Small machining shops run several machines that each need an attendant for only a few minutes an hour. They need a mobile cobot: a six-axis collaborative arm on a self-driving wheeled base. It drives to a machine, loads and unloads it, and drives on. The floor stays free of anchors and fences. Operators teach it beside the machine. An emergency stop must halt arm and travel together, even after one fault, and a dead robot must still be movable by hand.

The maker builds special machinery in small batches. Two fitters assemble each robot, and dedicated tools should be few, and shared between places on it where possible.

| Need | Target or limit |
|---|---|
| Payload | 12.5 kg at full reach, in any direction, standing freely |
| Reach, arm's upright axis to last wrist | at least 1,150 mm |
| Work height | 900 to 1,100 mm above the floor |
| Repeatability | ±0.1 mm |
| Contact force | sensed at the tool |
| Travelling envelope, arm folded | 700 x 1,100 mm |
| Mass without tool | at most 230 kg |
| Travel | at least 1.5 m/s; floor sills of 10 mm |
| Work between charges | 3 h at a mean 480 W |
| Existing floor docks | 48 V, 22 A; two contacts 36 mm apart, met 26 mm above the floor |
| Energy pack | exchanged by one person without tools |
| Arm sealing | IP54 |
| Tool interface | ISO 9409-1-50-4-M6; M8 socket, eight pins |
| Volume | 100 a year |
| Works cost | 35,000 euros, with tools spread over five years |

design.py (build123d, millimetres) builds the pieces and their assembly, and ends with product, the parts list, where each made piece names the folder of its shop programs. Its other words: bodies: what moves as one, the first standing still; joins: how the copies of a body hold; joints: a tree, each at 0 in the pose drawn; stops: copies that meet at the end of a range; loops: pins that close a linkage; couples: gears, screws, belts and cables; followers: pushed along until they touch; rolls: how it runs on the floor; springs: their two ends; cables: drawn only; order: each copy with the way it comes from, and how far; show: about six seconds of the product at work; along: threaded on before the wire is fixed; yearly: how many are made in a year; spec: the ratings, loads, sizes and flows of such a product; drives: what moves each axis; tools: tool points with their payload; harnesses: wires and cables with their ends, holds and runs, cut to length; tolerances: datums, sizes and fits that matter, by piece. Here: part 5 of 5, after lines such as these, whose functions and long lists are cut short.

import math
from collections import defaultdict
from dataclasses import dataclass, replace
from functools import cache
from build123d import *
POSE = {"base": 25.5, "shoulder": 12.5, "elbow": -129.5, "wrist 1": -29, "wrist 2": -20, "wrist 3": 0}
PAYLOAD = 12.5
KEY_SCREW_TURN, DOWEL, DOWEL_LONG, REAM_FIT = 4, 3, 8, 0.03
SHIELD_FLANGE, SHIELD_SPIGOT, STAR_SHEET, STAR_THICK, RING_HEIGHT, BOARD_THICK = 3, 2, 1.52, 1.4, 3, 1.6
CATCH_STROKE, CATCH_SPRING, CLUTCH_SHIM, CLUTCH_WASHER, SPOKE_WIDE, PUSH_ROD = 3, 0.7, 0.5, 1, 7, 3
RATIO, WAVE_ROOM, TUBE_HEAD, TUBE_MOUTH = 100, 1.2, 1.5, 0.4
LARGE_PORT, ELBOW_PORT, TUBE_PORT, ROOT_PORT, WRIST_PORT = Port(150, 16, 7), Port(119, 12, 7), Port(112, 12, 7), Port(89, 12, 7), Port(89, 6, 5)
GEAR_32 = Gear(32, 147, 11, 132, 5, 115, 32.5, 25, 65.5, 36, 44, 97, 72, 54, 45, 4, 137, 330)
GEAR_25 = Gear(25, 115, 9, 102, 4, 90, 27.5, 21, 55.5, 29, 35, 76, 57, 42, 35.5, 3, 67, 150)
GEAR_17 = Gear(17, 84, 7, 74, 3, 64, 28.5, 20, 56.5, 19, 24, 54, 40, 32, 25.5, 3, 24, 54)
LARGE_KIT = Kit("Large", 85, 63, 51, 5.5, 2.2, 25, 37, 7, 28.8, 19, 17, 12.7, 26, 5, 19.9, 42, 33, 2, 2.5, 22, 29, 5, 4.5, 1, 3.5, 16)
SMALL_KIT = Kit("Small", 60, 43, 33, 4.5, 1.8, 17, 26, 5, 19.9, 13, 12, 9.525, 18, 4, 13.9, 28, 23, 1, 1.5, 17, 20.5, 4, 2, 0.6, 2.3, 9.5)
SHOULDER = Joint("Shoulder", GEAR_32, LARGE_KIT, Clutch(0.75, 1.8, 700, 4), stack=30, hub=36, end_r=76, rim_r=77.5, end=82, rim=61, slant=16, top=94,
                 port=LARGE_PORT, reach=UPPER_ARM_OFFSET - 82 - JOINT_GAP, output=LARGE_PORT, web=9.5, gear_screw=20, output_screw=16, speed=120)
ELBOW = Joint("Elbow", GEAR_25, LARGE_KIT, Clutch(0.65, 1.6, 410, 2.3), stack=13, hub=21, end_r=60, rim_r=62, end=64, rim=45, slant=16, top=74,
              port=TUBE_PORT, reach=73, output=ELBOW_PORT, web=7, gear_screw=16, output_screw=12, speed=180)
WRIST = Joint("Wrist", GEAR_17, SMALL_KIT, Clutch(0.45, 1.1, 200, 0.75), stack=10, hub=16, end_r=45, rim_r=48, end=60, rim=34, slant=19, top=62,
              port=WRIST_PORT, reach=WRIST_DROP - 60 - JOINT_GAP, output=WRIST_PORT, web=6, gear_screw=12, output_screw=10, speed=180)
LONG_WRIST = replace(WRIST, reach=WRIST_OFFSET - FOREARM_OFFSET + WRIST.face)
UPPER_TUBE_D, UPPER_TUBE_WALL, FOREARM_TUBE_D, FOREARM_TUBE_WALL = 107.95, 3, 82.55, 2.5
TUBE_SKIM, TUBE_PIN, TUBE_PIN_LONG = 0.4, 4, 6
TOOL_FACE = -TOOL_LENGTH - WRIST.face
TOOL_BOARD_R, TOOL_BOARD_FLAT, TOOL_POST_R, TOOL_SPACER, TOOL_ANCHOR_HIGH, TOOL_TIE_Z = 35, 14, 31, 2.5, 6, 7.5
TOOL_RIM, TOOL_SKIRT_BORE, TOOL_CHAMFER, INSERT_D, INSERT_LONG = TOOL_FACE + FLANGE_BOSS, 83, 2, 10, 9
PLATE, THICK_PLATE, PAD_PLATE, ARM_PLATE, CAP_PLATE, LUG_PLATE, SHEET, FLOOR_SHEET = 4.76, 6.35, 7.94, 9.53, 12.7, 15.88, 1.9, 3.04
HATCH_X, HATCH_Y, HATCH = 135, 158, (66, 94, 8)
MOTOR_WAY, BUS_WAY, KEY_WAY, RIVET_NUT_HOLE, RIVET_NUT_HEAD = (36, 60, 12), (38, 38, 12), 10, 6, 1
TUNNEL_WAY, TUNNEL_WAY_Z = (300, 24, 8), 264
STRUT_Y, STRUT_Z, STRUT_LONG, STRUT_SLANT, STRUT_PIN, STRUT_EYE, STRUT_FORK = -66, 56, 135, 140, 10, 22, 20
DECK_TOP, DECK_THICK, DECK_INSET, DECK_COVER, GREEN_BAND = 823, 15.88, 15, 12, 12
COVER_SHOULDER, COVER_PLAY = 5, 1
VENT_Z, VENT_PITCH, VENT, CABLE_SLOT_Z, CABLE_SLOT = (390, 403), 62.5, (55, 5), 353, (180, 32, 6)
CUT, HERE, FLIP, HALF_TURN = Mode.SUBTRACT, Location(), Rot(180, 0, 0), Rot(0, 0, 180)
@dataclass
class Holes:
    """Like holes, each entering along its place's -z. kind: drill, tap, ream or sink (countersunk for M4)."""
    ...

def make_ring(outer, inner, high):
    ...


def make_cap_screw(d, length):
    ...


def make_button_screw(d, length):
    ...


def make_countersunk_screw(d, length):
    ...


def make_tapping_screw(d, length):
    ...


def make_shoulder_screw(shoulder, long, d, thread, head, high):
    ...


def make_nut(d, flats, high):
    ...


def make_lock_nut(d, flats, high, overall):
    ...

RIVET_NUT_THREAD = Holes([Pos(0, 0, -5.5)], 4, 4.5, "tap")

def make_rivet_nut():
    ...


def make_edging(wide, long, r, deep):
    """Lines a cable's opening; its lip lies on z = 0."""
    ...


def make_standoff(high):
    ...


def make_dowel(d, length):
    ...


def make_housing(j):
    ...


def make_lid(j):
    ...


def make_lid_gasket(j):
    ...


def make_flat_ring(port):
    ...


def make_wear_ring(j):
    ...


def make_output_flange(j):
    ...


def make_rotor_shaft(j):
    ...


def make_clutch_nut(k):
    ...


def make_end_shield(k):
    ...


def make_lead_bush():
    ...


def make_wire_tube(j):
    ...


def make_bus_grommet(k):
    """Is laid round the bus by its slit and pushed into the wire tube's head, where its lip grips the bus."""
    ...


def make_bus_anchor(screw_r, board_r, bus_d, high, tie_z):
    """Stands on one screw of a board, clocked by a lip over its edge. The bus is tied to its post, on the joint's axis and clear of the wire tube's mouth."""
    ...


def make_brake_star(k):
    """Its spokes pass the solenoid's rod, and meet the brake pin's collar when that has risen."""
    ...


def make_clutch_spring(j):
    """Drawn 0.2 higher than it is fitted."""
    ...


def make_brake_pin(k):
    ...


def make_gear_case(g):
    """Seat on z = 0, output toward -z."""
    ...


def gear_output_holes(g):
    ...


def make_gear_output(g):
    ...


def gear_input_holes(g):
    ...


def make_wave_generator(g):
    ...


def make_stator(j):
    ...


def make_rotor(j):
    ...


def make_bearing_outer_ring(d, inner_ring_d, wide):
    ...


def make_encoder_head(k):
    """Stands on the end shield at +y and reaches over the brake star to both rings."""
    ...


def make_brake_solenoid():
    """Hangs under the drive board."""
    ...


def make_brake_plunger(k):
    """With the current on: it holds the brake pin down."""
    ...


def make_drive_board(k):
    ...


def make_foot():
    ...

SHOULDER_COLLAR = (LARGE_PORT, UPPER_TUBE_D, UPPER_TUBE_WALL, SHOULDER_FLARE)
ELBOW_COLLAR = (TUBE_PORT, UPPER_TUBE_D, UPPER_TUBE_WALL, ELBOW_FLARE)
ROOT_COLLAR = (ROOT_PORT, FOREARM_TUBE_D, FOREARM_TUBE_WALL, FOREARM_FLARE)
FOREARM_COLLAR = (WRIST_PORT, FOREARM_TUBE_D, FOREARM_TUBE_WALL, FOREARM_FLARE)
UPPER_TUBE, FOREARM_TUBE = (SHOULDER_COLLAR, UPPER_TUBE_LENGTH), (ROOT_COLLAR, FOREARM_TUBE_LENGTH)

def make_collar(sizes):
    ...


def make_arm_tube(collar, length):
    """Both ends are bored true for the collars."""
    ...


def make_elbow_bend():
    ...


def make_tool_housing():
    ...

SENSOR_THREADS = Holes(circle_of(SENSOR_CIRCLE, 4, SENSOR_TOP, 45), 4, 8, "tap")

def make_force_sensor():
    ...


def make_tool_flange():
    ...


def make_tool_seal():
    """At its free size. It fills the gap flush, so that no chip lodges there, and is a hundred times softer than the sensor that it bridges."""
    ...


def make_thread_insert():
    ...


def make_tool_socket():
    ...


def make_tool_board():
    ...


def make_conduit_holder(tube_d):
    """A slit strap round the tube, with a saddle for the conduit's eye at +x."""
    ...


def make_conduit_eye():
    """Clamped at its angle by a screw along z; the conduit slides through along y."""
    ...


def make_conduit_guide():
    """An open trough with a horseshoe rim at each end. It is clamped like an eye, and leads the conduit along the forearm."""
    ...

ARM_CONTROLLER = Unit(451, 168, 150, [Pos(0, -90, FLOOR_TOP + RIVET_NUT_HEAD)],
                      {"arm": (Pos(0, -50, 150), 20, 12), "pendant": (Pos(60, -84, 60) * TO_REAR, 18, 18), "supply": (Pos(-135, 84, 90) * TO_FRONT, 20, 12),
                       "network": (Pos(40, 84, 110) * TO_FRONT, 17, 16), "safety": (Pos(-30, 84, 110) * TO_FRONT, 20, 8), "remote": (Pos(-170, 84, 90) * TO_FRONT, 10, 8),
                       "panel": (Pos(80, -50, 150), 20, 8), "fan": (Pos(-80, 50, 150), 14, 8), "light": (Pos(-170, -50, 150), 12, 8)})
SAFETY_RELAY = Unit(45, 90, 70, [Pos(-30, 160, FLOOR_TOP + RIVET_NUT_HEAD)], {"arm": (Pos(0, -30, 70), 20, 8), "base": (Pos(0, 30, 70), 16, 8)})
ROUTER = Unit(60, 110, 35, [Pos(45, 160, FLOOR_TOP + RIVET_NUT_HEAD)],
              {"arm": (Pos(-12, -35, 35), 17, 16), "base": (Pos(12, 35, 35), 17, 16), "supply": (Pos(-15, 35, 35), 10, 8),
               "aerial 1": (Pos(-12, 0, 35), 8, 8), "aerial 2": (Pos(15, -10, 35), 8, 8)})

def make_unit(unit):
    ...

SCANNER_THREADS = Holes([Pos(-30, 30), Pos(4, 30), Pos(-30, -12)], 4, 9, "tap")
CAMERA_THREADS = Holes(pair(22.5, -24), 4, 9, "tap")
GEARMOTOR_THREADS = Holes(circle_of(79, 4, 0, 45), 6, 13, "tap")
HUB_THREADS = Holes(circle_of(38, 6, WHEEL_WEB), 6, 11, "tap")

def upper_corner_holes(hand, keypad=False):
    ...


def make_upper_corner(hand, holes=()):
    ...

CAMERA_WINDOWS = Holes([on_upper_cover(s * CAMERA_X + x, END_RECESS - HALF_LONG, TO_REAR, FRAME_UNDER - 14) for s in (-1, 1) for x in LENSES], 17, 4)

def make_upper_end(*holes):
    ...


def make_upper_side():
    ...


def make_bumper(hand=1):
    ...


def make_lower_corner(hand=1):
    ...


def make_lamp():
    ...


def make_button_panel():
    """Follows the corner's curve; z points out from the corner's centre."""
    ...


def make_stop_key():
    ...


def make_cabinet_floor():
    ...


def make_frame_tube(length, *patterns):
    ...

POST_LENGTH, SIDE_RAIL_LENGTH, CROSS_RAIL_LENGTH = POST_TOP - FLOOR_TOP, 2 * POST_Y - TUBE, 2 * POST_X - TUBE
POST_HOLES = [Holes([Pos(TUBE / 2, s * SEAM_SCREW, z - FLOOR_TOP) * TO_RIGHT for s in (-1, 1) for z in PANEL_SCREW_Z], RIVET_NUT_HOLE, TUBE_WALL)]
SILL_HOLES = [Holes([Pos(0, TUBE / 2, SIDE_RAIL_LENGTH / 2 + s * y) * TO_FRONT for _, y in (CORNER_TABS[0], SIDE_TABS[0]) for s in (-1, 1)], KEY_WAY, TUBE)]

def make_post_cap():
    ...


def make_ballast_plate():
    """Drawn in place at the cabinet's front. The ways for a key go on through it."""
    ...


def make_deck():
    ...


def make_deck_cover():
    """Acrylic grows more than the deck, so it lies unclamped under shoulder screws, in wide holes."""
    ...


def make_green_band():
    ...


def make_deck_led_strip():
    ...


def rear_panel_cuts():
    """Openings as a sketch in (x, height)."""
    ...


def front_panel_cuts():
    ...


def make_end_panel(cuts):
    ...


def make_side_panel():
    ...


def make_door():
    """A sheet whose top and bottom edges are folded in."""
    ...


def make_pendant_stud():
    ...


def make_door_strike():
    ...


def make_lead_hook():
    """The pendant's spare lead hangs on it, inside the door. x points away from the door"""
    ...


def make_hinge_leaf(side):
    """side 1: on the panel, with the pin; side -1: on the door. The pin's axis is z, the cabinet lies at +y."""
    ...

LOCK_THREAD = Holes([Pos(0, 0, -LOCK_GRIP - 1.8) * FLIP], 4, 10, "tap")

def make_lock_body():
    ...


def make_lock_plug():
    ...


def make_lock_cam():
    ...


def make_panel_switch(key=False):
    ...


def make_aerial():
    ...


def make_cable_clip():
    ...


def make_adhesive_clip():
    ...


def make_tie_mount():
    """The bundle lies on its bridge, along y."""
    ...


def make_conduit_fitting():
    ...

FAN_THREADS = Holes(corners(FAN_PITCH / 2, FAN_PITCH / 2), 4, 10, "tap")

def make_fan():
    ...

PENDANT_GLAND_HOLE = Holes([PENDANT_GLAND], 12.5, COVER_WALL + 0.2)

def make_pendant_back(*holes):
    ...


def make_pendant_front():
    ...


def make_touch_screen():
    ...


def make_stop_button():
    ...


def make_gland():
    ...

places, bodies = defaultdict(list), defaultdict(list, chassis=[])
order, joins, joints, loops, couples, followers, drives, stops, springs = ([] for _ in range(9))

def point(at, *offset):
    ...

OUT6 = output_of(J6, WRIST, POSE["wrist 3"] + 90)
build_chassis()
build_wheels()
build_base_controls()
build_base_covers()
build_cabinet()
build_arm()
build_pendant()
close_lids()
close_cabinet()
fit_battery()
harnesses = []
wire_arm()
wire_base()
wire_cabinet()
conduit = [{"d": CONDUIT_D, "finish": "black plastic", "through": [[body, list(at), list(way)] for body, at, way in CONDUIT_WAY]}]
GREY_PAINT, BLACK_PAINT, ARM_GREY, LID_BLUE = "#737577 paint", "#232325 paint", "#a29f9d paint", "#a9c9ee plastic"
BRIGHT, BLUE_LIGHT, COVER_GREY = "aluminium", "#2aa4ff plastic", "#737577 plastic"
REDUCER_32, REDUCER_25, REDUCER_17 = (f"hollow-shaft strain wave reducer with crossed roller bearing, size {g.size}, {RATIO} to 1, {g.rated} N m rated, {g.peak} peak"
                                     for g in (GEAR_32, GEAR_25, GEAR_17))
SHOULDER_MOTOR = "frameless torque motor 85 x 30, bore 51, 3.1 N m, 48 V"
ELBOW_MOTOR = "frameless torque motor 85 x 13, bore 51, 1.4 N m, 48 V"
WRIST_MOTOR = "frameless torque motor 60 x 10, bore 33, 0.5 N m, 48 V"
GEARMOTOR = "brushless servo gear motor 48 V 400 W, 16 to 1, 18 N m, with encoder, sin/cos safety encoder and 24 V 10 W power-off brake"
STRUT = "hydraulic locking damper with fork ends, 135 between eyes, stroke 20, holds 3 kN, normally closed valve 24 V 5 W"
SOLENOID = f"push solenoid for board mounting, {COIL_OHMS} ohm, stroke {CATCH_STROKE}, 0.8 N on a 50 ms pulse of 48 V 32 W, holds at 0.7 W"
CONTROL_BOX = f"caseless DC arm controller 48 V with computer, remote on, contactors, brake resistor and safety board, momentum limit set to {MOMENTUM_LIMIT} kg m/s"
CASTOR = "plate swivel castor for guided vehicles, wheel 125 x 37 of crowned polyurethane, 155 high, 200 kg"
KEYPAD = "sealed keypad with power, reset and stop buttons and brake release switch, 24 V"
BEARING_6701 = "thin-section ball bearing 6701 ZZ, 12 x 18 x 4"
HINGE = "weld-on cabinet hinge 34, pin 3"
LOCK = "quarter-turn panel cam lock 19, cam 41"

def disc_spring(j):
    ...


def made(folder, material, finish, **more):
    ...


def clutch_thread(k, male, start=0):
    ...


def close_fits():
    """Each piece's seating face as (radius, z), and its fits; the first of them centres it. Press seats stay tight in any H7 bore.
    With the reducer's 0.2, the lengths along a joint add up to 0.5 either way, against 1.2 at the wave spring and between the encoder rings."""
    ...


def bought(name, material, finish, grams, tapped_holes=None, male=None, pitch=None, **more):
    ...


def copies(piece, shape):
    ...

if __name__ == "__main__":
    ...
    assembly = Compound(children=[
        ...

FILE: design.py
        *copies("Upper corner cover right", make_upper_corner(1, upper_corner_holes(1))),  # Upper corner cover right
        *copies("Bumper right", make_bumper(1)),  # Bumper right
        *copies("Lower corner cover left", make_lower_corner(-1)),  # Lower corner cover left
        *copies("Upper corner cover left", make_upper_corner(-1, upper_corner_holes(-1))),  # Upper corner cover left
        *copies("Bumper left", make_bumper(-1)),  # Bumper left
        *copies("Button corner cover", make_upper_corner(-1, upper_corner_holes(-1, keypad=True))),  # Button corner cover
        *copies("Upper side cover", make_upper_side()),  # Upper side cover
        *copies("Upper rear cover", make_upper_end()),  # Upper rear cover
        *copies("Upper front cover", make_upper_end(CAMERA_WINDOWS)),  # Upper front cover
        *copies("Red lamp", make_lamp()),  # Red lamp
        *copies("White lamp", make_lamp()),  # White lamp
        *copies("Button panel", make_button_panel()),  # Button panel
        *copies("Base stop button", make_stop_key()),  # Base stop button
        *copies("Cabinet floor", make_cabinet_floor()),  # Cabinet floor
        *copies("Cabinet post", make_frame_tube(POST_LENGTH, *POST_HOLES)),  # Cabinet post
        *copies("Post cap", make_post_cap()),  # Post cap
        *copies("Ballast plate", make_ballast_plate()),  # Ballast plate
        *copies("Side sill", make_frame_tube(SIDE_RAIL_LENGTH, *SILL_HOLES)),  # Side sill
        *copies("Side rail", make_frame_tube(SIDE_RAIL_LENGTH)),  # Side rail
        *copies("Cross rail", make_frame_tube(CROSS_RAIL_LENGTH)),  # Cross rail
        *copies("Arm controller", make_unit(ARM_CONTROLLER)),  # Arm controller
        *copies("Safety relay", make_unit(SAFETY_RELAY)),  # Safety relay

        *copies("Router", make_unit(ROUTER)),  # Router
        *copies("Deck", make_deck()),  # Deck
        *copies("Deck cover", make_deck_cover()),  # Deck cover
        *copies("Green light band", make_green_band()),  # Green light band
        *copies("Deck LED strip", make_deck_led_strip()),  # Deck LED strip
        *copies("Rear panel", make_end_panel(rear_panel_cuts())),  # Rear panel
        *copies("Front panel", make_end_panel(front_panel_cuts())),  # Front panel
        *copies("Side panel", make_side_panel()),  # Side panel
        *copies("Door", make_door()),  # Door
        *copies("Door strike", make_door_strike()),  # Door strike
        *copies("Lead hook", make_lead_hook()),  # Lead hook
        *copies("Hinge frame leaf", make_hinge_leaf(1)),  # Hinge frame leaf
        *copies("Hinge door leaf", make_hinge_leaf(-1)),  # Hinge door leaf
        *copies("Cam lock", make_lock_body()),  # Cam lock
        *copies("Lock plug", make_lock_plug()),  # Lock plug
        *copies("Lock cam", make_lock_cam()),  # Lock cam
        *copies("Panel nut M25", make_nut(25, 30, 4)),  # Panel nut M25
        *copies("Panel nut M19", make_nut(19, 22, 3)),  # Panel nut M19
        *copies("Panel nut M16", make_nut(16, 19, 2.5)),  # Panel nut M16
        *copies("Panel nut M12", make_nut(12, 15, 2.8)),  # Panel nut M12
        *copies("Panel nut SMA", make_nut(6.35, 8, 1.8)),  # Panel nut SMA
        *copies("Pendant stud", make_pendant_stud()),  # Pendant stud
        *copies("Aerial", make_aerial()),  # Aerial
        *copies("Key switch", make_panel_switch(key=True)),  # Key switch
        *copies("Green button", make_panel_switch()),  # Green button
        *copies("Cable clip", make_cable_clip()),  # Cable clip
        *copies("Adhesive clip", make_adhesive_clip()),  # Adhesive clip
        *copies("Tie mount", make_tie_mount()),  # Tie mount
        *copies("Conduit fitting", make_conduit_fitting()),  # Conduit fitting
        *copies("Filter fan", make_fan()),  # Filter fan
        *copies("Pendant front shell", make_pendant_front()),  # Pendant front shell
        *copies("Pendant back shell", make_pendant_back(PENDANT_GLAND_HOLE)),  # Pendant back shell
        *copies("Touch screen", make_touch_screen()),  # Touch screen
        *copies("Emergency stop button", make_stop_button()),  # Emergency stop button
        *copies("Power button", make_panel_switch()),  # Power button
        *copies("Pendant gland", make_gland()),  # Pendant gland
        *copies("Foot", make_foot()),  # Foot
        *copies("Shoulder housing", make_housing(SHOULDER)),  # Shoulder housing
        *copies("Elbow housing", make_housing(ELBOW)),  # Elbow housing
        *copies("Wrist housing", make_housing(WRIST)),  # Wrist housing
        *copies("Long wrist housing", make_housing(LONG_WRIST)),  # Long wrist housing
        *copies("Shoulder reducer", make_gear_case(GEAR_32)),  # Shoulder reducer
        *copies("Shoulder reducer output", make_gear_output(GEAR_32)),  # Shoulder reducer output
        *copies("Shoulder wave generator", make_wave_generator(GEAR_32)),  # Shoulder wave generator
        *copies("Shoulder motor stator", make_stator(SHOULDER)),  # Shoulder motor stator
        *copies("Shoulder motor rotor", make_rotor(SHOULDER)),  # Shoulder motor rotor
        *copies("Shoulder rotor shaft", make_rotor_shaft(SHOULDER)),  # Shoulder rotor shaft
        *copies("Shoulder output flange", make_output_flange(SHOULDER)),  # Shoulder output flange
        *copies("Shoulder wire tube", make_wire_tube(SHOULDER)),  # Shoulder wire tube
        *copies("Shoulder wear ring", make_wear_ring(SHOULDER)),  # Shoulder wear ring
        *copies("Shoulder lid gasket", make_lid_gasket(SHOULDER)),  # Shoulder lid gasket
        *copies("Shoulder lid", make_lid(SHOULDER)),  # Shoulder lid
        *copies("Elbow reducer", make_gear_case(GEAR_25)),  # Elbow reducer
        *copies("Elbow reducer output", make_gear_output(GEAR_25)),  # Elbow reducer output
        *copies("Elbow wave generator", make_wave_generator(GEAR_25)),  # Elbow wave generator
        *copies("Elbow motor stator", make_stator(ELBOW)),  # Elbow motor stator
        *copies("Elbow motor rotor", make_rotor(ELBOW)),  # Elbow motor rotor
        *copies("Elbow rotor shaft", make_rotor_shaft(ELBOW)),  # Elbow rotor shaft
        *copies("Elbow output flange", make_output_flange(ELBOW)),  # Elbow output flange
        *copies("Elbow wire tube", make_wire_tube(ELBOW)),  # Elbow wire tube
        *copies("Elbow wear ring", make_wear_ring(ELBOW)),  # Elbow wear ring
        *copies("Elbow lid gasket", make_lid_gasket(ELBOW)),  # Elbow lid gasket
        *copies("Elbow lid", make_lid(ELBOW)),  # Elbow lid
        *copies("Wrist reducer", make_gear_case(GEAR_17)),  # Wrist reducer
        *copies("Wrist reducer output", make_gear_output(GEAR_17)),  # Wrist reducer output
        *copies("Wrist wave generator", make_wave_generator(GEAR_17)),  # Wrist wave generator
        *copies("Wrist motor stator", make_stator(WRIST)),  # Wrist motor stator
        *copies("Wrist motor rotor", make_rotor(WRIST)),  # Wrist motor rotor
        *copies("Wrist rotor shaft", make_rotor_shaft(WRIST)),  # Wrist rotor shaft
        *copies("Wrist output flange", make_output_flange(WRIST)),  # Wrist output flange
        *copies("Wrist wire tube", make_wire_tube(WRIST)),  # Wrist wire tube
        *copies("Wrist wear ring", make_wear_ring(WRIST)),  # Wrist wear ring
        *copies("Wrist lid gasket", make_lid_gasket(WRIST)),  # Wrist lid gasket
        *copies("Wrist lid", make_lid(WRIST)),  # Wrist lid
        *copies("Large end shield", make_end_shield(LARGE_KIT)),  # Large end shield
        *copies("Large brake star", make_brake_star(LARGE_KIT)),  # Large brake star
        *copies("Large clutch nut", make_clutch_nut(LARGE_KIT)),  # Large clutch nut
        *copies("Large brake pin", make_brake_pin(LARGE_KIT)),  # Large brake pin
        *copies("Large drive board", make_drive_board(LARGE_KIT)),  # Large drive board
        *copies("Elbow drive board", make_drive_board(LARGE_KIT)),  # Elbow drive board
        *copies("Large bearing inner ring", make_ring(LARGE_KIT.inner_ring_d, LARGE_KIT.journal, LARGE_KIT.bearing_wide)),  # Large bearing inner ring
        *copies("Large bearing outer ring", make_bearing_outer_ring(LARGE_KIT.bearing_d, LARGE_KIT.inner_ring_d, LARGE_KIT.bearing_wide)),  # Large bearing outer ring
        *copies("Large wave spring", make_ring(LARGE_KIT.bearing_d - 1, LARGE_KIT.bearing_d - 5, WAVE_ROOM + 0.2)),  # Large wave spring
        *copies("Large tube bearing inner ring", make_ring(LARGE_KIT.tube_inner_ring_d, LARGE_KIT.tube_d, LARGE_KIT.tube_bearing_wide)),  # Large tube bearing inner ring
        *copies("Large tube bearing outer ring", make_bearing_outer_ring(LARGE_KIT.tube_bearing_d, LARGE_KIT.tube_inner_ring_d, LARGE_KIT.tube_bearing_wide)),  # Large tube bearing outer ring
        *copies("Large brake spring", make_ring(LARGE_KIT.collar_d - 0.4, LARGE_KIT.stem_d + 0.9, CATCH_SPRING)),  # Large brake spring
        *copies("Large pressure washer", make_ring(LARGE_KIT.washer_d, LARGE_KIT.journal + 0.15, CLUTCH_WASHER)),  # Large pressure washer
        *copies("Large motor encoder ring", make_ring(LARGE_KIT.ring_d, LARGE_KIT.ring_bore, RING_HEIGHT)),  # Large motor encoder ring
        *copies("Large output encoder ring", make_ring(LARGE_KIT.ring_d, LARGE_KIT.output_ring_bore, RING_HEIGHT)),  # Large output encoder ring
        *copies("Large encoder head", make_encoder_head(LARGE_KIT)),  # Large encoder head
        *copies("Large brake solenoid", make_brake_solenoid()),  # Large brake solenoid
        *copies("Large brake plunger", make_brake_plunger(LARGE_KIT)),  # Large brake plunger
        *copies("Large shim ring", make_ring(LARGE_KIT.inner_ring_d, LARGE_KIT.journal + 0.1, CLUTCH_SHIM)),  # Large shim ring
        *copies("Large bus grommet", make_bus_grommet(LARGE_KIT)),  # Large bus grommet
        *copies("Large bus anchor", make_bus_anchor(*LARGE_KIT.anchor)),  # Large bus anchor
        *copies("Small end shield", make_end_shield(SMALL_KIT)),  # Small end shield
        *copies("Small brake star", make_brake_star(SMALL_KIT)),  # Small brake star
        *copies("Small clutch nut", make_clutch_nut(SMALL_KIT)),  # Small clutch nut
        *copies("Small brake pin", make_brake_pin(SMALL_KIT)),  # Small brake pin
        *copies("Small drive board", make_drive_board(SMALL_KIT)),  # Small drive board
        *copies("Small bearing inner ring", make_ring(SMALL_KIT.inner_ring_d, SMALL_KIT.journal, SMALL_KIT.bearing_wide)),  # Small bearing inner ring
        *copies("Small bearing outer ring", make_bearing_outer_ring(SMALL_KIT.bearing_d, SMALL_KIT.inner_ring_d, SMALL_KIT.bearing_wide)),  # Small bearing outer ring
        *copies("Small wave spring", make_ring(SMALL_KIT.bearing_d - 1, SMALL_KIT.bearing_d - 5, WAVE_ROOM + 0.2)),  # Small wave spring
        *copies("Small tube bearing inner ring", make_ring(SMALL_KIT.tube_inner_ring_d, SMALL_KIT.tube_d, SMALL_KIT.tube_bearing_wide)),  # Small tube bearing inner ring
        *copies("Small tube bearing outer ring", make_bearing_outer_ring(SMALL_KIT.tube_bearing_d, SMALL_KIT.tube_inner_ring_d, SMALL_KIT.tube_bearing_wide)),  # Small tube bearing outer ring
        *copies("Small brake spring", make_ring(SMALL_KIT.collar_d - 0.4, SMALL_KIT.stem_d + 0.9, CATCH_SPRING)),  # Small brake spring
        *copies("Small pressure washer", make_ring(SMALL_KIT.washer_d, SMALL_KIT.journal + 0.15, CLUTCH_WASHER)),  # Small pressure washer
        *copies("Small motor encoder ring", make_ring(SMALL_KIT.ring_d, SMALL_KIT.ring_bore, RING_HEIGHT)),  # Small motor encoder ring
        *copies("Small output encoder ring", make_ring(SMALL_KIT.ring_d, SMALL_KIT.output_ring_bore, RING_HEIGHT)),  # Small output encoder ring
        *copies("Small encoder head", make_encoder_head(SMALL_KIT)),  # Small encoder head
        *copies("Small brake solenoid", make_brake_solenoid()),  # Small brake solenoid
        *copies("Small brake plunger", make_brake_plunger(SMALL_KIT)),  # Small brake plunger
        *copies("Small shim ring", make_ring(SMALL_KIT.inner_ring_d, SMALL_KIT.journal + 0.1, CLUTCH_SHIM)),  # Small shim ring
        *copies("Small bus grommet", make_bus_grommet(SMALL_KIT)),  # Small bus grommet
        *copies("Small bus anchor", make_bus_anchor(*SMALL_KIT.anchor)),  # Small bus anchor
        *copies("Shoulder clutch spring", make_clutch_spring(SHOULDER)),  # Shoulder clutch spring
        *copies("Elbow clutch spring", make_clutch_spring(ELBOW)),  # Elbow clutch spring
        *copies("Wrist clutch spring", make_clutch_spring(WRIST)),  # Wrist clutch spring
        *copies("Motor way edging", make_edging(*MOTOR_WAY, THICK_PLATE)),  # Motor way edging
        *copies("Tunnel way edging", make_edging(*TUNNEL_WAY, PLATE)),  # Tunnel way edging
        *copies("Hatch edging", make_edging(*HATCH, FLOOR_SHEET + THICK_PLATE)),  # Hatch edging
        *copies("Bus way edging", make_edging(*BUS_WAY, DECK_THICK)),  # Bus way edging
        *copies("Door slot edging", make_edging(*CABLE_SLOT, SHEET)),  # Door slot edging
        *copies("Rivet nut M4", make_rivet_nut()),  # Rivet nut M4
        *copies("Shoulder collar", make_collar(SHOULDER_COLLAR)),  # Shoulder collar
        *copies("Elbow collar", make_collar(ELBOW_COLLAR)),  # Elbow collar
        *copies("Forearm root collar", make_collar(ROOT_COLLAR)),  # Forearm root collar
        *copies("Forearm collar", make_collar(FOREARM_COLLAR)),  # Forearm collar
        *copies("Upper arm tube", make_arm_tube(*UPPER_TUBE)),  # Upper arm tube
        *copies("Forearm tube", make_arm_tube(*FOREARM_TUBE)),  # Forearm tube
        *copies("Elbow bend", make_elbow_bend()),  # Elbow bend
        *copies("Upper arm conduit holder", make_conduit_holder(UPPER_TUBE_D)),  # Upper arm conduit holder
        *copies("Forearm conduit holder", make_conduit_holder(FOREARM_TUBE_D)),  # Forearm conduit holder
        *copies("Wrist conduit holder", make_conduit_holder(WRIST_PORT.d)),  # Wrist conduit holder
        *copies("Conduit eye", make_conduit_eye()),  # Conduit eye
        *copies("Conduit guide", make_conduit_guide()),  # Conduit guide
        *copies("Flat ring 150", make_flat_ring(LARGE_PORT)),  # Flat ring 150
        *copies("Flat ring 119", make_flat_ring(ELBOW_PORT)),  # Flat ring 119
        *copies("Flat ring 112", make_flat_ring(TUBE_PORT)),  # Flat ring 112
        *copies("Flat ring 89", make_flat_ring(WRIST_PORT)),  # Flat ring 89
        *copies("Tool housing", make_tool_housing()),  # Tool housing
        *copies("Tool flange", make_tool_flange()),  # Tool flange
        *copies("Tool seal", make_tool_seal()),  # Tool seal
        *copies("Thread insert M6", make_thread_insert()),  # Thread insert M6
        *copies("Tool board", make_tool_board()),  # Tool board
        *copies("Tool bus anchor", make_bus_anchor(TOOL_POST_R, TOOL_BOARD_R, SMALL_KIT.bus_d, TOOL_ANCHOR_HIGH, TOOL_TIE_Z)),  # Tool bus anchor
        *copies("Force torque sensor", make_force_sensor()),  # Force torque sensor
        *copies("Tool socket", make_tool_socket()),  # Tool socket
        *copies("Lead bush", make_lead_bush()),  # Lead bush
        *copies("Board spacer", make_ring(6, 3.2, TOOL_SPACER)),  # Board spacer
        *copies("Foot pin", make_dowel(8, 20)),  # Foot pin
        *copies("Strut pin", make_dowel(STRUT_PIN, STRUT_FORK)),  # Strut pin
        *copies("Dowel 3x8", make_dowel(DOWEL, DOWEL_LONG)),  # Dowel 3x8
        *copies("Dowel 4x6", make_dowel(TUBE_PIN, TUBE_PIN_LONG)),  # Dowel 4x6
        *copies("Shoulder screw 12x60, thread lock", make_shoulder_screw(12, 60, 10, 16, 18, 8)),  # Shoulder screw 12x60, thread lock
        *copies("Shoulder screw 5x12", make_shoulder_screw(COVER_SHOULDER, DECK_COVER, 4, 8, 9, 2)),  # Shoulder screw 5x12
        *copies("Standoff M3x10", make_standoff(10)),  # Standoff M3x10
        *copies("Standoff M3x17", make_standoff(17)),  # Standoff M3x17
        *copies("Standoff M3x22", make_standoff(22)),  # Standoff M3x22
        *copies("Button screw M3x12", make_button_screw(3, 12)),  # Button screw M3x12
        *copies("Button screw M3x35", make_button_screw(3, 35)),  # Button screw M3x35
        *copies("Button screw M3x8", make_button_screw(3, 8)),  # Button screw M3x8
        *copies("Button screw M4x12", make_button_screw(4, 12)),  # Button screw M4x12
        *copies("Button screw M4x14", make_button_screw(4, 14)),  # Button screw M4x14
        *copies("Button screw M4x8", make_button_screw(4, 8)),  # Button screw M4x8
        *copies("Button screw M4x8, thread lock", make_button_screw(4, 8)),  # Button screw M4x8, thread lock
        *copies("Button screw M5x10", make_button_screw(5, 10)),  # Button screw M5x10
        *copies("Button screw M8x20", make_button_screw(8, 20)),  # Button screw M8x20
        *copies("Cap screw M10x25, thread lock", make_cap_screw(10, 25)),  # Cap screw M10x25, thread lock
        *copies("Cap screw M3x10, thread lock", make_cap_screw(3, 10)),  # Cap screw M3x10, thread lock
        *copies("Cap screw M3x12, thread lock", make_cap_screw(3, 12)),  # Cap screw M3x12, thread lock
        *copies("Cap screw M3x20, thread lock", make_cap_screw(3, 20)),  # Cap screw M3x20, thread lock
        *copies("Cap screw M3x25, thread lock", make_cap_screw(3, 25)),  # Cap screw M3x25, thread lock
        *copies("Cap screw M3x6", make_cap_screw(3, 6)),  # Cap screw M3x6
        *copies("Cap screw M4x10, thread lock", make_cap_screw(4, 10)),  # Cap screw M4x10, thread lock
        *copies("Cap screw M4x12, thread lock", make_cap_screw(4, 12)),  # Cap screw M4x12, thread lock
        *copies("Cap screw M4x16, thread lock", make_cap_screw(4, 16)),  # Cap screw M4x16, thread lock
        *copies("Cap screw M4x18", make_cap_screw(4, 18)),  # Cap screw M4x18
        *copies("Cap screw M4x40, thread lock", make_cap_screw(4, 40)),  # Cap screw M4x40, thread lock
        *copies("Cap screw M5x16, thread lock", make_cap_screw(5, 16)),  # Cap screw M5x16, thread lock
        *copies("Cap screw M5x20, thread lock", make_cap_screw(5, 20)),  # Cap screw M5x20, thread lock
        *copies("Cap screw M6x16, thread lock", make_cap_screw(6, 16)),  # Cap screw M6x16, thread lock
        *copies("Cap screw M6x20, thread lock", make_cap_screw(6, 20)),  # Cap screw M6x20, thread lock
        *copies("Cap screw M8x10, thread lock", make_cap_screw(8, 10)),  # Cap screw M8x10, thread lock
        *copies("Cap screw M8x25, thread lock", make_cap_screw(8, 25)),  # Cap screw M8x25, thread lock
        *copies("Cap screw M8x35", make_cap_screw(8, 35)),  # Cap screw M8x35
        *copies("Cap screw M8x90, thread lock", make_cap_screw(8, 90)),  # Cap screw M8x90, thread lock
        *copies("Countersunk screw M4x10, thread lock", make_countersunk_screw(4, 10)),  # Countersunk screw M4x10, thread lock
        *copies("Countersunk screw M4x12, thread lock", make_countersunk_screw(4, 12)),  # Countersunk screw M4x12, thread lock
        *copies("Lock nut M4", make_lock_nut(4, 7, 3.2, 5)),  # Lock nut M4
        *copies("Lock nut M8", make_lock_nut(8, 13, 6.8, 9.2)),  # Lock nut M8
        *copies("Nut M5", make_nut(5, 8, 4.7)),  # Nut M5
        *copies("Nut M6", make_nut(6, 10, 5.2)),  # Nut M6
        *copies("Tapping screw 3.5x16", make_tapping_screw(3.5, 16)),  # Tapping screw 3.5x16
    ])

product = {
    "name": "Mobile cobot: six-axis collaborative robot arm on an autonomous wheeled base",
    "yearly": 100,
    "pieces": {
        "Tunnel floor": made("tunnel_floor", "mild steel S235", BLACK_PAINT),
        "Battery stop": made("battery_stop", "mild steel S235", BLACK_PAINT),
        "Tunnel wall": made("tunnel_wall", "mild steel S235", BLACK_PAINT),
        "Main plate": made("main_plate", "mild steel S235", BLACK_PAINT),
        "Bulkhead": made("bulkhead", "mild steel S235", BLACK_PAINT),
        "Front bulkhead": made("front_bulkhead", "mild steel S235", BLACK_PAINT),
        "Fixing post": made("fixing_post", "mild steel S235", BLACK_PAINT),
        "Top frame": made("top_frame", "mild steel S235", BLACK_PAINT),
        "Swing arm": made("swing_arm", "mild steel S235", BLACK_PAINT),
        "Castor pad": made("castor_pad", "mild steel S235", BLACK_PAINT),
        "Pivot sleeve": made("pivot_sleeve", "mild steel S235", BLACK_PAINT),
        "Battery bar": made("battery_bar", "mild steel S235", BLACK_PAINT),
        "Hatch carrier": made("hatch_carrier", "mild steel S235", BLACK_PAINT),
        "Battery pad": made("battery_pad", "foam", "black rubber"),
        "Inner pivot lug": made("inner_pivot_lug", "mild steel S235", BLACK_PAINT),
        "Outer pivot lug": made("outer_pivot_lug", "mild steel S235", BLACK_PAINT),
        "Lug gusset": made("lug_gusset", "mild steel S235", BLACK_PAINT),
        "Strut lug": made("strut_lug", "mild steel S235", BLACK_PAINT),
        "Top plate": made("top_plate", "aluminium 5052-H32", GREY_PAINT),
        "Wheel hub": made("wheel_hub", "aluminium 6061-T6", BRIGHT),
        "Pivot bush": bought("sintered bronze bush 12 x 16 x 12", "sintered bronze", "bronze", 7),
        "Bogie strut": bought(STRUT, "steel", "black paint", 270),
        "Bogie strut rod": bought(STRUT, "steel", "blackened steel", 65),
        "Wheel gearmotor": bought(GEARMOTOR, "steel", "black paint", 3300, GEARMOTOR_THREADS),
        "Wheel gearmotor output": bought(GEARMOTOR, "steel", "steel", 500, HUB_THREADS),
        "Tyre": bought("polyurethane tyre band 200 x 40 x 170", "polyurethane", "#3a3a3c plastic", 750),
        "Castor plate": bought(CASTOR, "zinc steel", "zinc steel", 304),
        "Castor fork": bought(CASTOR, "zinc steel", "blackened steel", 430),
        "Castor wheel": bought(CASTOR, "rubber", "#8d8a88 plastic", 358),
        "Motor controller": bought("brushless servo controller 48 V 10 A, 30 A peak, CAN, safe torque off, brake output with a 24 V input that releases it unpowered", "aluminium", "black paint", 300),
        "Navigation computer": bought("fanless navigation computer 24 V 30 W", "aluminium", "aluminium", 800),
        "Safety controller": bought("safety controller 24 V 5 W, two channels, with safe speed and direction monitor for two sin/cos encoders", "PC", "#e8c21c plastic", 300),
        "Power board": made("power_board", "FR4", "green"),
        "Charging contacts": bought("charging contact block 60 V 30 A, two poles", "copper", "copper", 220),
        "Safety laser scanner": bought("safety laser scanner 275 degrees, 3 m, eight field sets by three input pairs, 24 V 4 W", "aluminium", "black plastic", 670, SCANNER_THREADS),
        "Depth camera": bought("stereo depth camera 90 x 25 x 25, USB, on its foot", "aluminium", "black plastic", 100, CAMERA_THREADS),
        "Battery": bought("lithium-ion battery 48 V 34 Ah with management, protection, fuse and thermistor", "aluminium", "black paint", 14000),
        "End light band": made("end_light_band", "acrylic", BLUE_LIGHT),
        "Side light band": made("side_light_band", "acrylic", BLUE_LIGHT),
        "End LED strip": bought("addressable RGB LED strip 24 V 2 W", "polyimide", "white plastic", 8),
        "Side LED strip": bought("addressable RGB LED strip 24 V 4 W", "polyimide", "white plastic", 16),
        "Hatch contact": bought("spring pin contact block, 3 poles, 2 A, stroke 2, gold-plated, with leads", "PBT-GF30", "black plastic", 1.5),
        "Hatch contact pads": bought("target pad block for spring pins, 3 poles, 2 A, gold-plated, solder tails", "PBT-GF30", "black plastic", 3),
        "Thumb screw": bought("knurled thumb screw M6 x 20, head 24, with nylon patch", "steel", "steel", 29, male=(6, 20)),
        "Nose cover": made("nose_cover", "PC-ABS", COVER_GREY),
        "Side skirt": made("side_skirt", "PC-ABS", COVER_GREY),
        "Lower corner cover right": made("lower_corner_cover_right", "PC-ABS", COVER_GREY),
        "Upper corner cover right": made("upper_corner_cover_right", "PC-ABS", COVER_GREY),
        "Bumper right": made("bumper_right", "rubber EPDM", "black rubber"),
        "Lower corner cover left": made("lower_corner_cover_left", "PC-ABS", COVER_GREY),
        "Upper corner cover left": made("upper_corner_cover_left", "PC-ABS", COVER_GREY),
        "Bumper left": made("bumper_left", "rubber EPDM", "black rubber"),
        "Button corner cover": made("button_corner_cover", "PC-ABS", COVER_GREY),
        "Upper side cover": made("upper_side_cover", "PC-ABS", COVER_GREY),
        "Upper rear cover": made("upper_rear_cover", "PC-ABS", COVER_GREY),
        "Upper front cover": made("upper_front_cover", "PC-ABS", COVER_GREY),
        "Red lamp": bought("LED signal lamp with proximity sensor, red, 24 V 1 W, LIN bus", "PC", "#ff4a3c plastic", 12),
        "White lamp": bought("LED signal lamp with proximity sensor, white, 24 V 1 W, LIN bus", "PC", "#e9e9e6 plastic", 12),
        "Button panel": bought(KEYPAD, "PC", "black plastic", 45),
        "Base stop button": bought(KEYPAD, "PC", "#e0281e plastic", 3),
        "Cabinet floor": made("cabinet_floor", "mild steel S235", GREY_PAINT),
        "Cabinet post": made("cabinet_post", "mild steel S235", GREY_PAINT),
        "Post cap": made("post_cap", "mild steel S235", GREY_PAINT),
        "Ballast plate": made("ballast_plate", "mild steel S235", GREY_PAINT),
        "Side sill": made("side_sill", "mild steel S235", GREY_PAINT),
        "Side rail": made("side_rail", "mild steel S235", GREY_PAINT),
        "Cross rail": made("cross_rail", "mild steel S235", GREY_PAINT),
        "Arm controller": bought(CONTROL_BOX, "aluminium", "black paint", 4700),
        "Safety relay": bought("safety relay 24 V, two channels", "PC", "#e8c21c plastic", 250),
        "Router": bought("wireless router with network switch 24 V 5 W", "aluminium", "black paint", 280),
        "Deck": made("deck", "aluminium 6061-T6", BRIGHT),
        "Deck cover": made("deck_cover", "acrylic", "#77797b plastic"),
        "Green light band": made("green_light_band", "acrylic", "#4df5c0 plastic"),
        "Deck LED strip": bought("addressable RGB LED strip 24 V 12 W", "polyimide", "white plastic", 70),
        "Rear panel": made("rear_panel", "steel DC01", GREY_PAINT),
        "Front panel": made("front_panel", "steel DC01", GREY_PAINT),
        "Side panel": made("side_panel", "steel DC01", GREY_PAINT),
        "Door": made("door", "steel DC01", GREY_PAINT),
        "Door strike": made("door_strike", "mild steel S235", GREY_PAINT),
        "Lead hook": made("lead_hook", "mild steel S235", GREY_PAINT),
        "Hinge frame leaf": bought(HINGE, "mild steel S235", GREY_PAINT, 12),
        "Hinge door leaf": bought(HINGE, "mild steel S235", GREY_PAINT, 8),
        "Cam lock": bought(LOCK, "zinc", "chrome", 25, male=(19, 14.5), pitch=1),
        "Lock plug": bought(LOCK, "zinc", "chrome", 15, LOCK_THREAD),
        "Lock cam": bought("flat lock cam 41, square 7", "steel", "zinc steel", 11),
        "Panel nut M25": bought("brass panel nut M25 x 1.5, 30 across flats", "brass", "nickel", 8, Holes([Pos(0, 0, 4)], 25, 4), pitch=1.5),
        "Panel nut M19": bought("brass panel nut M19 x 1, 22 across flats", "brass", "nickel", 3, Holes([Pos(0, 0, 3)], 19, 3), pitch=1),
        "Panel nut M16": bought("brass panel nut M16 x 1, 19 across flats", "brass", "nickel", 2.6, Holes([Pos(0, 0, 2.5)], 16, 2.5), pitch=1),
        "Panel nut M12": bought("brass panel nut M12 x 1.5, 15 across flats", "brass", "nickel", 2, Holes([Pos(0, 0, 2.8)], 12, 2.8), pitch=1.5),
        "Panel nut SMA": bought("brass panel nut 1/4-36, 8 across flats", "brass", "nickel", 0.4, Holes([Pos(0, 0, 1.8)], 6.35, 1.8), pitch=0.706),
        "Pendant stud": bought("keyhole stud with hexagon collar, neck 8, head 13, M6", "steel", "steel", 11, male=(6, 9)),
        "Aerial": bought("Wi-Fi aerial with SMA bulkhead socket", "ABS", "black plastic", 15, male=(6.35, 10), pitch=0.706),
        "Key switch": bought("panel key switch 16 mm, 24 V", "zinc", "chrome", 25, male=(16, 22), pitch=1),
        "Green button": bought("lit panel push button 16 mm, green, 24 V", "PC", "#5af5c8 plastic", 12, male=(16, 22), pitch=1),
        "Cable clip": bought("nylon P-clip 4.2, for M5", "PA6", "black plastic", 1),
        "Adhesive clip": bought("self-adhesive cable clip 7", "PA6", "black plastic", 1.5),
        "Tie mount": bought("self-adhesive cable tie mount 19 x 19", "PA6", "white plastic", 0.8),
        "Conduit fitting": bought("straight conduit fitting M25 for conduit of 25", "PA6", "black plastic", 14, male=(25, 18), pitch=1.5),
        "Filter fan": bought("filter fan 120 x 120 x 25, 24 V 3 W", "PBT-GF30", "black plastic", 160, FAN_THREADS),
        "Pendant front shell": made("pendant_front_shell", "PC-ABS", "#b9d3ee plastic"),
        "Pendant back shell": made("pendant_back_shell", "PC-ABS", "#55585c plastic"),
        "Touch screen": bought("12 inch touch display module with controller, 24 V 10 W", "glass", "#f6faff plastic", 850),
        "Emergency stop button": bought("panel emergency stop button, 16 mm bush, 30 mm head, 2 NC", "PC", "#e2401c plastic", 25, male=(16, 20), pitch=1),
        "Power button": bought("lit panel push button 16 mm, white, 24 V", "PC", "#dcfff4 plastic", 12, male=(16, 22), pitch=1),
        "Pendant gland": bought("bend guard gland M12 for cable of 7", "PA6", "black plastic", 6, male=(12, 8), pitch=1.5),
        "Foot": made("foot", "aluminium 6061-T6", BRIGHT),
        "Shoulder housing": made("shoulder_housing", "aluminium A356", ARM_GREY),
        "Elbow housing": made("elbow_housing", "aluminium A356", ARM_GREY),
        "Wrist housing": made("wrist_housing", "aluminium A356", ARM_GREY),
        "Long wrist housing": made("long_wrist_housing", "aluminium A356", ARM_GREY),
        "Shoulder reducer": bought(REDUCER_32, "alloy steel", "grey steel", 3060),
        "Shoulder reducer output": bought(REDUCER_32, "bearing steel", "bright steel", 900, gear_output_holes(GEAR_32)),
        "Shoulder wave generator": bought(REDUCER_32, "alloy steel", "bright steel", 400, gear_input_holes(GEAR_32)),
        "Shoulder motor stator": bought(SHOULDER_MOTOR, "laminated silicon steel", "copper", 555),
        "Shoulder motor rotor": bought(SHOULDER_MOTOR, "steel ring with neodymium magnets", "nickel", 241),
        "Shoulder rotor shaft": made("shoulder_rotor_shaft", "steel C45", "blackened steel", threads=clutch_thread(SHOULDER.kit, True, SHOULDER.nut_seat)),
        "Shoulder output flange": made("shoulder_output_flange", "aluminium 6061-T6", BRIGHT),
        "Shoulder wire tube": made("shoulder_wire_tube", "aluminium 6061-T6", BRIGHT),
        "Shoulder wear ring": made("shoulder_wear_ring", "PTFE", "#c9c9c6 plastic"),
        "Shoulder lid gasket": made("shoulder_lid_gasket", "foam", "black rubber"),
        "Shoulder lid": made("shoulder_lid", "PC-ABS", LID_BLUE),
        "Elbow reducer": bought(REDUCER_25, "alloy steel", "grey steel", 1428),
        "Elbow reducer output": bought(REDUCER_25, "bearing steel", "bright steel", 420, gear_output_holes(GEAR_25)),
        "Elbow wave generator": bought(REDUCER_25, "alloy steel", "bright steel", 200, gear_input_holes(GEAR_25)),
        "Elbow motor stator": bought(ELBOW_MOTOR, "laminated silicon steel", "copper", 334),
        "Elbow motor rotor": bought(ELBOW_MOTOR, "steel ring with neodymium magnets", "nickel", 120),
        "Elbow rotor shaft": made("elbow_rotor_shaft", "steel C45", "blackened steel", threads=clutch_thread(ELBOW.kit, True, ELBOW.nut_seat)),
        "Elbow output flange": made("elbow_output_flange", "aluminium 6061-T6", BRIGHT),
        "Elbow wire tube": made("elbow_wire_tube", "aluminium 6061-T6", BRIGHT),
        "Elbow wear ring": made("elbow_wear_ring", "PTFE", "#c9c9c6 plastic"),
        "Elbow lid gasket": made("elbow_lid_gasket", "foam", "black rubber"),
        "Elbow lid": made("elbow_lid", "PC-ABS", LID_BLUE),
        "Wrist reducer": bought(REDUCER_17, "alloy steel", "grey steel", 680),
        "Wrist reducer output": bought(REDUCER_17, "bearing steel", "bright steel", 200, gear_output_holes(GEAR_17)),
        "Wrist wave generator": bought(REDUCER_17, "alloy steel", "bright steel", 120, gear_input_holes(GEAR_17)),
        "Wrist motor stator": bought(WRIST_MOTOR, "laminated silicon steel", "copper", 140),
        "Wrist motor rotor": bought(WRIST_MOTOR, "steel ring with neodymium magnets", "nickel", 54),
        "Wrist rotor shaft": made("wrist_rotor_shaft", "steel C45", "blackened steel", threads=clutch_thread(WRIST.kit, True, WRIST.nut_seat)),
        "Wrist output flange": made("wrist_output_flange", "aluminium 6061-T6", BRIGHT),
        "Wrist wire tube": made("wrist_wire_tube", "aluminium 6061-T6", BRIGHT),
        "Wrist wear ring": made("wrist_wear_ring", "PTFE", "#c9c9c6 plastic"),
        "Wrist lid gasket": made("wrist_lid_gasket", "foam", "black rubber"),
        "Wrist lid": made("wrist_lid", "PC-ABS", LID_BLUE),
        "Large end shield": made("large_end_shield", "aluminium 6061-T6", BRIGHT),
        "Large brake star": made("large_brake_star", "spring steel", "blackened steel"),
        "Large clutch nut": made("large_clutch_nut", "steel C45", "blackened steel", threads=clutch_thread(LARGE_KIT, False)),
        "Large brake pin": made("large_brake_pin", "alloy steel 42CrMo4", "blackened steel"),
        "Large drive board": made("large_drive_board", "FR4", "green"),
        "Elbow drive board": made("elbow_drive_board", "FR4", "green"),
        "Large bearing inner ring": {"bought": "BEARING 6805"},
        "Large bearing outer ring": {"bought": "BEARING 6805"},
        "Large wave spring": bought("wave spring washer for bearing 6805, free height 2.5, working from 0.6 to 1.8", "spring steel", "steel", 1.0, flexible=True),
        "Large tube bearing inner ring": {"bought": "BEARING 6803"},
        "Large tube bearing outer ring": {"bought": "BEARING 6803"},
        "Large brake spring": bought("conical compression spring that nests flat, for a stem of 5, wire 0.3, free length 7, 0.05 N/mm", "spring steel", "steel", 0.05),
        "Large pressure washer": bought("shim ring 25 x 35 x 1, DIN 988", "steel", "steel", 3.6),
        "Large motor encoder ring": bought("magnetic encoder ring 42 x 33 x 3, incremental", "steel", "blackened steel", 12),
        "Large output encoder ring": bought("magnetic encoder ring 42 x 16 x 3, absolute 20 bit", "steel", "blackened steel", 26),
        "Large encoder head": bought("two-track magnetic encoder read head for rings of 42, 3.3 V, SPI", "PBT-GF30", "black plastic", 10),
        "Large brake solenoid": bought(f"{SOLENOID}, long rod", "steel", "zinc steel", 5),
        "Large brake plunger": bought(f"{SOLENOID}, long rod", "steel", "steel", 1),
        "Large shim ring": bought("shim ring 25 x 29 x 0.5, chosen from 0.2 to 0.9 in steps of 0.05", "steel", "steel", 0.6),
        "Large bus grommet": bought("slit push-in cable grommet for a bore of 12.7", "silicone", "black rubber", 1.1, flexible=True),
        "Large bus anchor": made("large_bus_anchor", "PA12", "black plastic"),
        "Small end shield": made("small_end_shield", "aluminium 6061-T6", BRIGHT),
        "Small brake star": made("small_brake_star", "spring steel", "blackened steel"),
        "Small clutch nut": made("small_clutch_nut", "steel C45", "blackened steel", threads=clutch_thread(SMALL_KIT, False)),
        "Small brake pin": made("small_brake_pin", "alloy steel 42CrMo4", "blackened steel"),
        "Small drive board": made("small_drive_board", "FR4", "green"),
        "Small bearing inner ring": {"bought": "BEARING 6803"},
        "Small bearing outer ring": {"bought": "BEARING 6803"},
        "Small wave spring": bought("wave spring washer for bearing 6803, free height 2.5, working from 0.6 to 1.8", "spring steel", "steel", 0.5, flexible=True),
        "Small tube bearing inner ring": bought(BEARING_6701, "bearing steel", "bright steel", 1.2),
        "Small tube bearing outer ring": bought(BEARING_6701, "bearing steel", "bright steel", 1.9),
        "Small brake spring": bought("conical compression spring that nests flat, for a stem of 4, wire 0.3, free length 7, 0.05 N/mm", "spring steel", "steel", 0.05),
        "Small pressure washer": bought("shim ring 17 x 24 x 1, DIN 988", "steel", "steel", 1.7),
        "Small motor encoder ring": bought("magnetic encoder ring 28 x 23 x 3, incremental", "steel", "blackened steel", 4.5),
        "Small output encoder ring": bought("magnetic encoder ring 28 x 11 x 3, absolute 20 bit", "steel", "blackened steel", 11.5),
        "Small encoder head": bought("two-track magnetic encoder read head for rings of 28, 3.3 V, SPI", "PBT-GF30", "black plastic", 5),
        "Small brake solenoid": bought(f"{SOLENOID}, short rod", "steel", "zinc steel", 5),

        "Small brake plunger": bought(f"{SOLENOID}, short rod", "steel", "steel", 1),
        "Small shim ring": bought("shim ring 17 x 20 x 0.5, chosen from 0.2 to 0.9 in steps of 0.05", "steel", "steel", 0.3),
        "Small bus grommet": bought("slit push-in cable grommet for a bore of 9.5", "silicone", "black rubber", 0.6, flexible=True),
        "Small bus anchor": made("small_bus_anchor", "PA12", "black plastic"),
        "Shoulder clutch spring": bought(disc_spring(SHOULDER), "spring steel", "blackened steel", 2, flexible=True),
        "Elbow clutch spring": bought(disc_spring(ELBOW), "spring steel", "blackened steel", 2, flexible=True),
        "Wrist clutch spring": bought(disc_spring(WRIST), "spring steel", "blackened steel", 0.4, flexible=True),
        "Motor way edging": bought("self-adhesive edge protector, cut to the motor way", "PVC", "black plastic", 2.5),
        "Tunnel way edging": bought("self-adhesive edge protector, cut to the tunnel way", "PVC", "black plastic", 8),
        "Hatch edging": bought("self-adhesive edge protector, cut to the hatch", "PVC", "black plastic", 5.5),
        "Bus way edging": bought("self-adhesive edge protector, cut to the bus way", "PVC", "black plastic", 3.3),
        "Door slot edging": bought("self-adhesive edge protector, cut to the door slot", "PVC", "black plastic", 3.5),
        "Rivet nut M4": bought("blind rivet nut M4, flat head, sheet 0.5-3, steel", "zinc steel", "zinc steel", 1.38, RIVET_NUT_THREAD),
        "Shoulder collar": made("shoulder_collar", "aluminium 6061-T6", BRIGHT),
        "Elbow collar": made("elbow_collar", "aluminium 6061-T6", BRIGHT),
        "Forearm root collar": made("forearm_root_collar", "aluminium 6061-T6", BRIGHT),
        "Forearm collar": made("forearm_collar", "aluminium 6061-T6", BRIGHT),
        "Upper arm tube": made("upper_arm_tube", "aluminium 6061-T6", BRIGHT),
        "Forearm tube": made("forearm_tube", "aluminium 6061-T6", BRIGHT),
        "Elbow bend": made("elbow_bend", "aluminium A356", ARM_GREY),
        "Upper arm conduit holder": made("upper_arm_conduit_holder", "PA12", "black plastic"),
        "Forearm conduit holder": made("forearm_conduit_holder", "PA12", "black plastic"),
        "Wrist conduit holder": made("wrist_conduit_holder", "PA12", "black plastic"),
        "Conduit eye": made("conduit_eye", "PA12", "black plastic"),
        "Conduit guide": made("conduit_guide", "PA12", "black plastic"),
        "Flat ring 150": made("flat_ring_150", "rubber NBR", "black rubber"),
        "Flat ring 119": made("flat_ring_119", "rubber NBR", "black rubber"),
        "Flat ring 112": made("flat_ring_112", "rubber NBR", "black rubber"),
        "Flat ring 89": made("flat_ring_89", "rubber NBR", "black rubber"),
        "Tool housing": made("tool_housing", "aluminium 6061-T6", BRIGHT),
        "Tool flange": made("tool_flange", "aluminium 6061-T6", BRIGHT),
        "Tool seal": made("tool_seal", "silicone", "#b9babc plastic", flexible=True),
        "Thread insert M6": bought("solid thread insert M6 in M10, 9 long, with locking patch", "stainless steel 304", "steel", 3, Holes([HERE], 6, INSERT_LONG), male=(INSERT_D, INSERT_LONG)),
        "Tool board": made("tool_board", "FR4", "green"),
        "Tool bus anchor": made("tool_bus_anchor", "PA12", "black plastic"),
        "Force torque sensor": bought("six-axis force torque sensor 100 N, 10 N m, 24 V, RS-485", "aluminium", "aluminium", 110, SENSOR_THREADS),
        "Tool socket": bought("M8 panel socket, 8 pins, knurled to press in, with leads", "brass", "nickel", 5),
        "Lead bush": bought("nylon snap-in cable bush for a hole of 8", "PA6", "black plastic", 0.15),
        "Board spacer": bought("nylon spacer 3.2 x 6 x 2.5", "PA6", "white plastic", 0.1),
        "Foot pin": {"bought": "ISO2338 8x20"},
        "Strut pin": {"bought": "ISO2338 10x20"},
        "Dowel 3x8": {"bought": "ISO2338 3x8"},
        "Dowel 4x6": {"bought": "ISO2338 4x6"},
        "Shoulder screw 12x60, thread lock": bought("shoulder screw 12 x 60, M10, ISO 7379, 12.9", "alloy steel 12.9", "blackened steel", 75.7, male=(10, 16)),
        "Shoulder screw 5x12": bought("low-head shoulder screw 5 x 12, M4 x 8, head 9 x 2", "alloy steel", "blackened steel", 3.5, male=(4, 8)),
        "Standoff M3x10": bought("male-female hexagon standoff M3 x 10 + 8, 5.5 across flats, steel", "steel", "zinc steel", 2.0, Holes([Pos(0, 0, 10)], 3, 7), male=(3, 8)),
        "Standoff M3x17": bought("male-female hexagon standoff M3 x 17 + 8, 5.5 across flats, steel", "steel", "zinc steel", 3.4, Holes([Pos(0, 0, 17)], 3, 7), male=(3, 8)),
        "Standoff M3x22": bought("male-female hexagon standoff M3 x 22 + 8, 5.5 across flats, steel", "steel", "zinc steel", 4.4, Holes([Pos(0, 0, 22)], 3, 7), male=(3, 8)),
        "Button screw M3x12": {"bought": "ISO7380 M3x12"},
        "Button screw M3x35": {"bought": "ISO7380 M3x35"},
        "Button screw M3x8": {"bought": "ISO7380 M3x8"},
        "Button screw M4x12": {"bought": "ISO7380 M4x12", "finish": "blackened steel"},
        "Button screw M4x14": {"bought": "ISO7380 M4x14", "finish": "blackened steel"},
        "Button screw M4x8": {"bought": "ISO7380 M4x8", "finish": "blackened steel"},
        "Button screw M4x8, thread lock": {"bought": "ISO7380 M4x8", "finish": "blackened steel"},
        "Button screw M5x10": {"bought": "ISO7380 M5x10", "finish": "blackened steel"},
        "Button screw M8x20": {"bought": "ISO7380 M8x20", "finish": "blackened steel"},
        "Cap screw M10x25, thread lock": {"bought": "ISO4762 M10x25"},
        "Cap screw M3x10, thread lock": {"bought": "ISO4762 M3x10"},
        "Cap screw M3x12, thread lock": {"bought": "ISO4762 M3x12"},
        "Cap screw M3x20, thread lock": {"bought": "ISO4762 M3x20"},
        "Cap screw M3x25, thread lock": {"bought": "ISO4762 M3x25"},
        "Cap screw M3x6": {"bought": "ISO4762 M3x6"},
        "Cap screw M4x10, thread lock": {"bought": "ISO4762 M4x10"},
        "Cap screw M4x12, thread lock": {"bought": "ISO4762 M4x12"},
        "Cap screw M4x16, thread lock": {"bought": "ISO4762 M4x16"},
        "Cap screw M4x18": {"bought": "ISO4762 M4x18"},
        "Cap screw M4x40, thread lock": {"bought": "ISO4762 M4x40"},
        "Cap screw M5x16, thread lock": {"bought": "ISO4762 M5x16"},
        "Cap screw M5x20, thread lock": {"bought": "ISO4762 M5x20"},
        "Cap screw M6x16, thread lock": {"bought": "ISO4762 M6x16"},
        "Cap screw M6x20, thread lock": {"bought": "ISO4762 M6x20"},
        "Cap screw M8x10, thread lock": {"bought": "ISO4762 M8x10"},
        "Cap screw M8x25, thread lock": {"bought": "ISO4762 M8x25"},
        "Cap screw M8x35": {"bought": "ISO4762 M8x35"},
        "Cap screw M8x90, thread lock": {"bought": "ISO4762 M8x90"},
        "Countersunk screw M4x10, thread lock": {"bought": "ISO10642 M4x10"},
        "Countersunk screw M4x12, thread lock": {"bought": "ISO10642 M4x12"},
        "Lock nut M4": {"bought": "ISO10511 M4"},
        "Lock nut M8": {"bought": "ISO7040 M8"},
        "Nut M5": {"bought": "ISO4032 M5"},
        "Nut M6": {"bought": "ISO4032 M6"},
        "Tapping screw 3.5x16": {"bought": "TAPPING 3.5x16"},
    },
    "bodies": dict(bodies),
    "joins": joins,
    "joints": joints,
    "stops": stops,
    "loops": loops,
    "couples": couples,
    "followers": followers,
    "springs": springs,
    "drives": drives,
    "tools": [{"on": "Tool flange-1", "at": point(OUT6, 0, 0, TOOL_FACE), "payload_kg": PAYLOAD}],
    "rolls": {"along": [0, 1, 0], "wheels": [["right wheel", "Tyre-1"], ["left wheel", "Tyre-2"], *[[f"castor {k} wheel", f"Castor wheel-{k}"] for k in range(1, 5)]]},
    "tolerances": close_fits(),
    "harnesses": harnesses,
    "cables": conduit,
    "order": order,
    "show": [{"move": {"roll": 600}, "seconds": 1.5},
             {"move": {"base": -85, "shoulder": -35, "elbow": 35, "wrist 1": 90, "wrist 2": 20}, "seconds": 1.5},
             {"move": {"shoulder": -55, "elbow": 50, "wrist 1": 85, "wrist 3": 180}, "seconds": 1},
             {"move": {"base": -30, "shoulder": -25, "elbow": 30, "wrist 1": 40, "wrist 2": -50, "wrist 3": -185}, "seconds": 2.1},
             {"move": {name: 0 for name in POSE}, "seconds": 1.2},
             {"move": {"roll": 0}, "seconds": 1.5}],
    "spec": {"grams": 218400, "volts": 48, "watts": 480, "run_hours": 3},
}
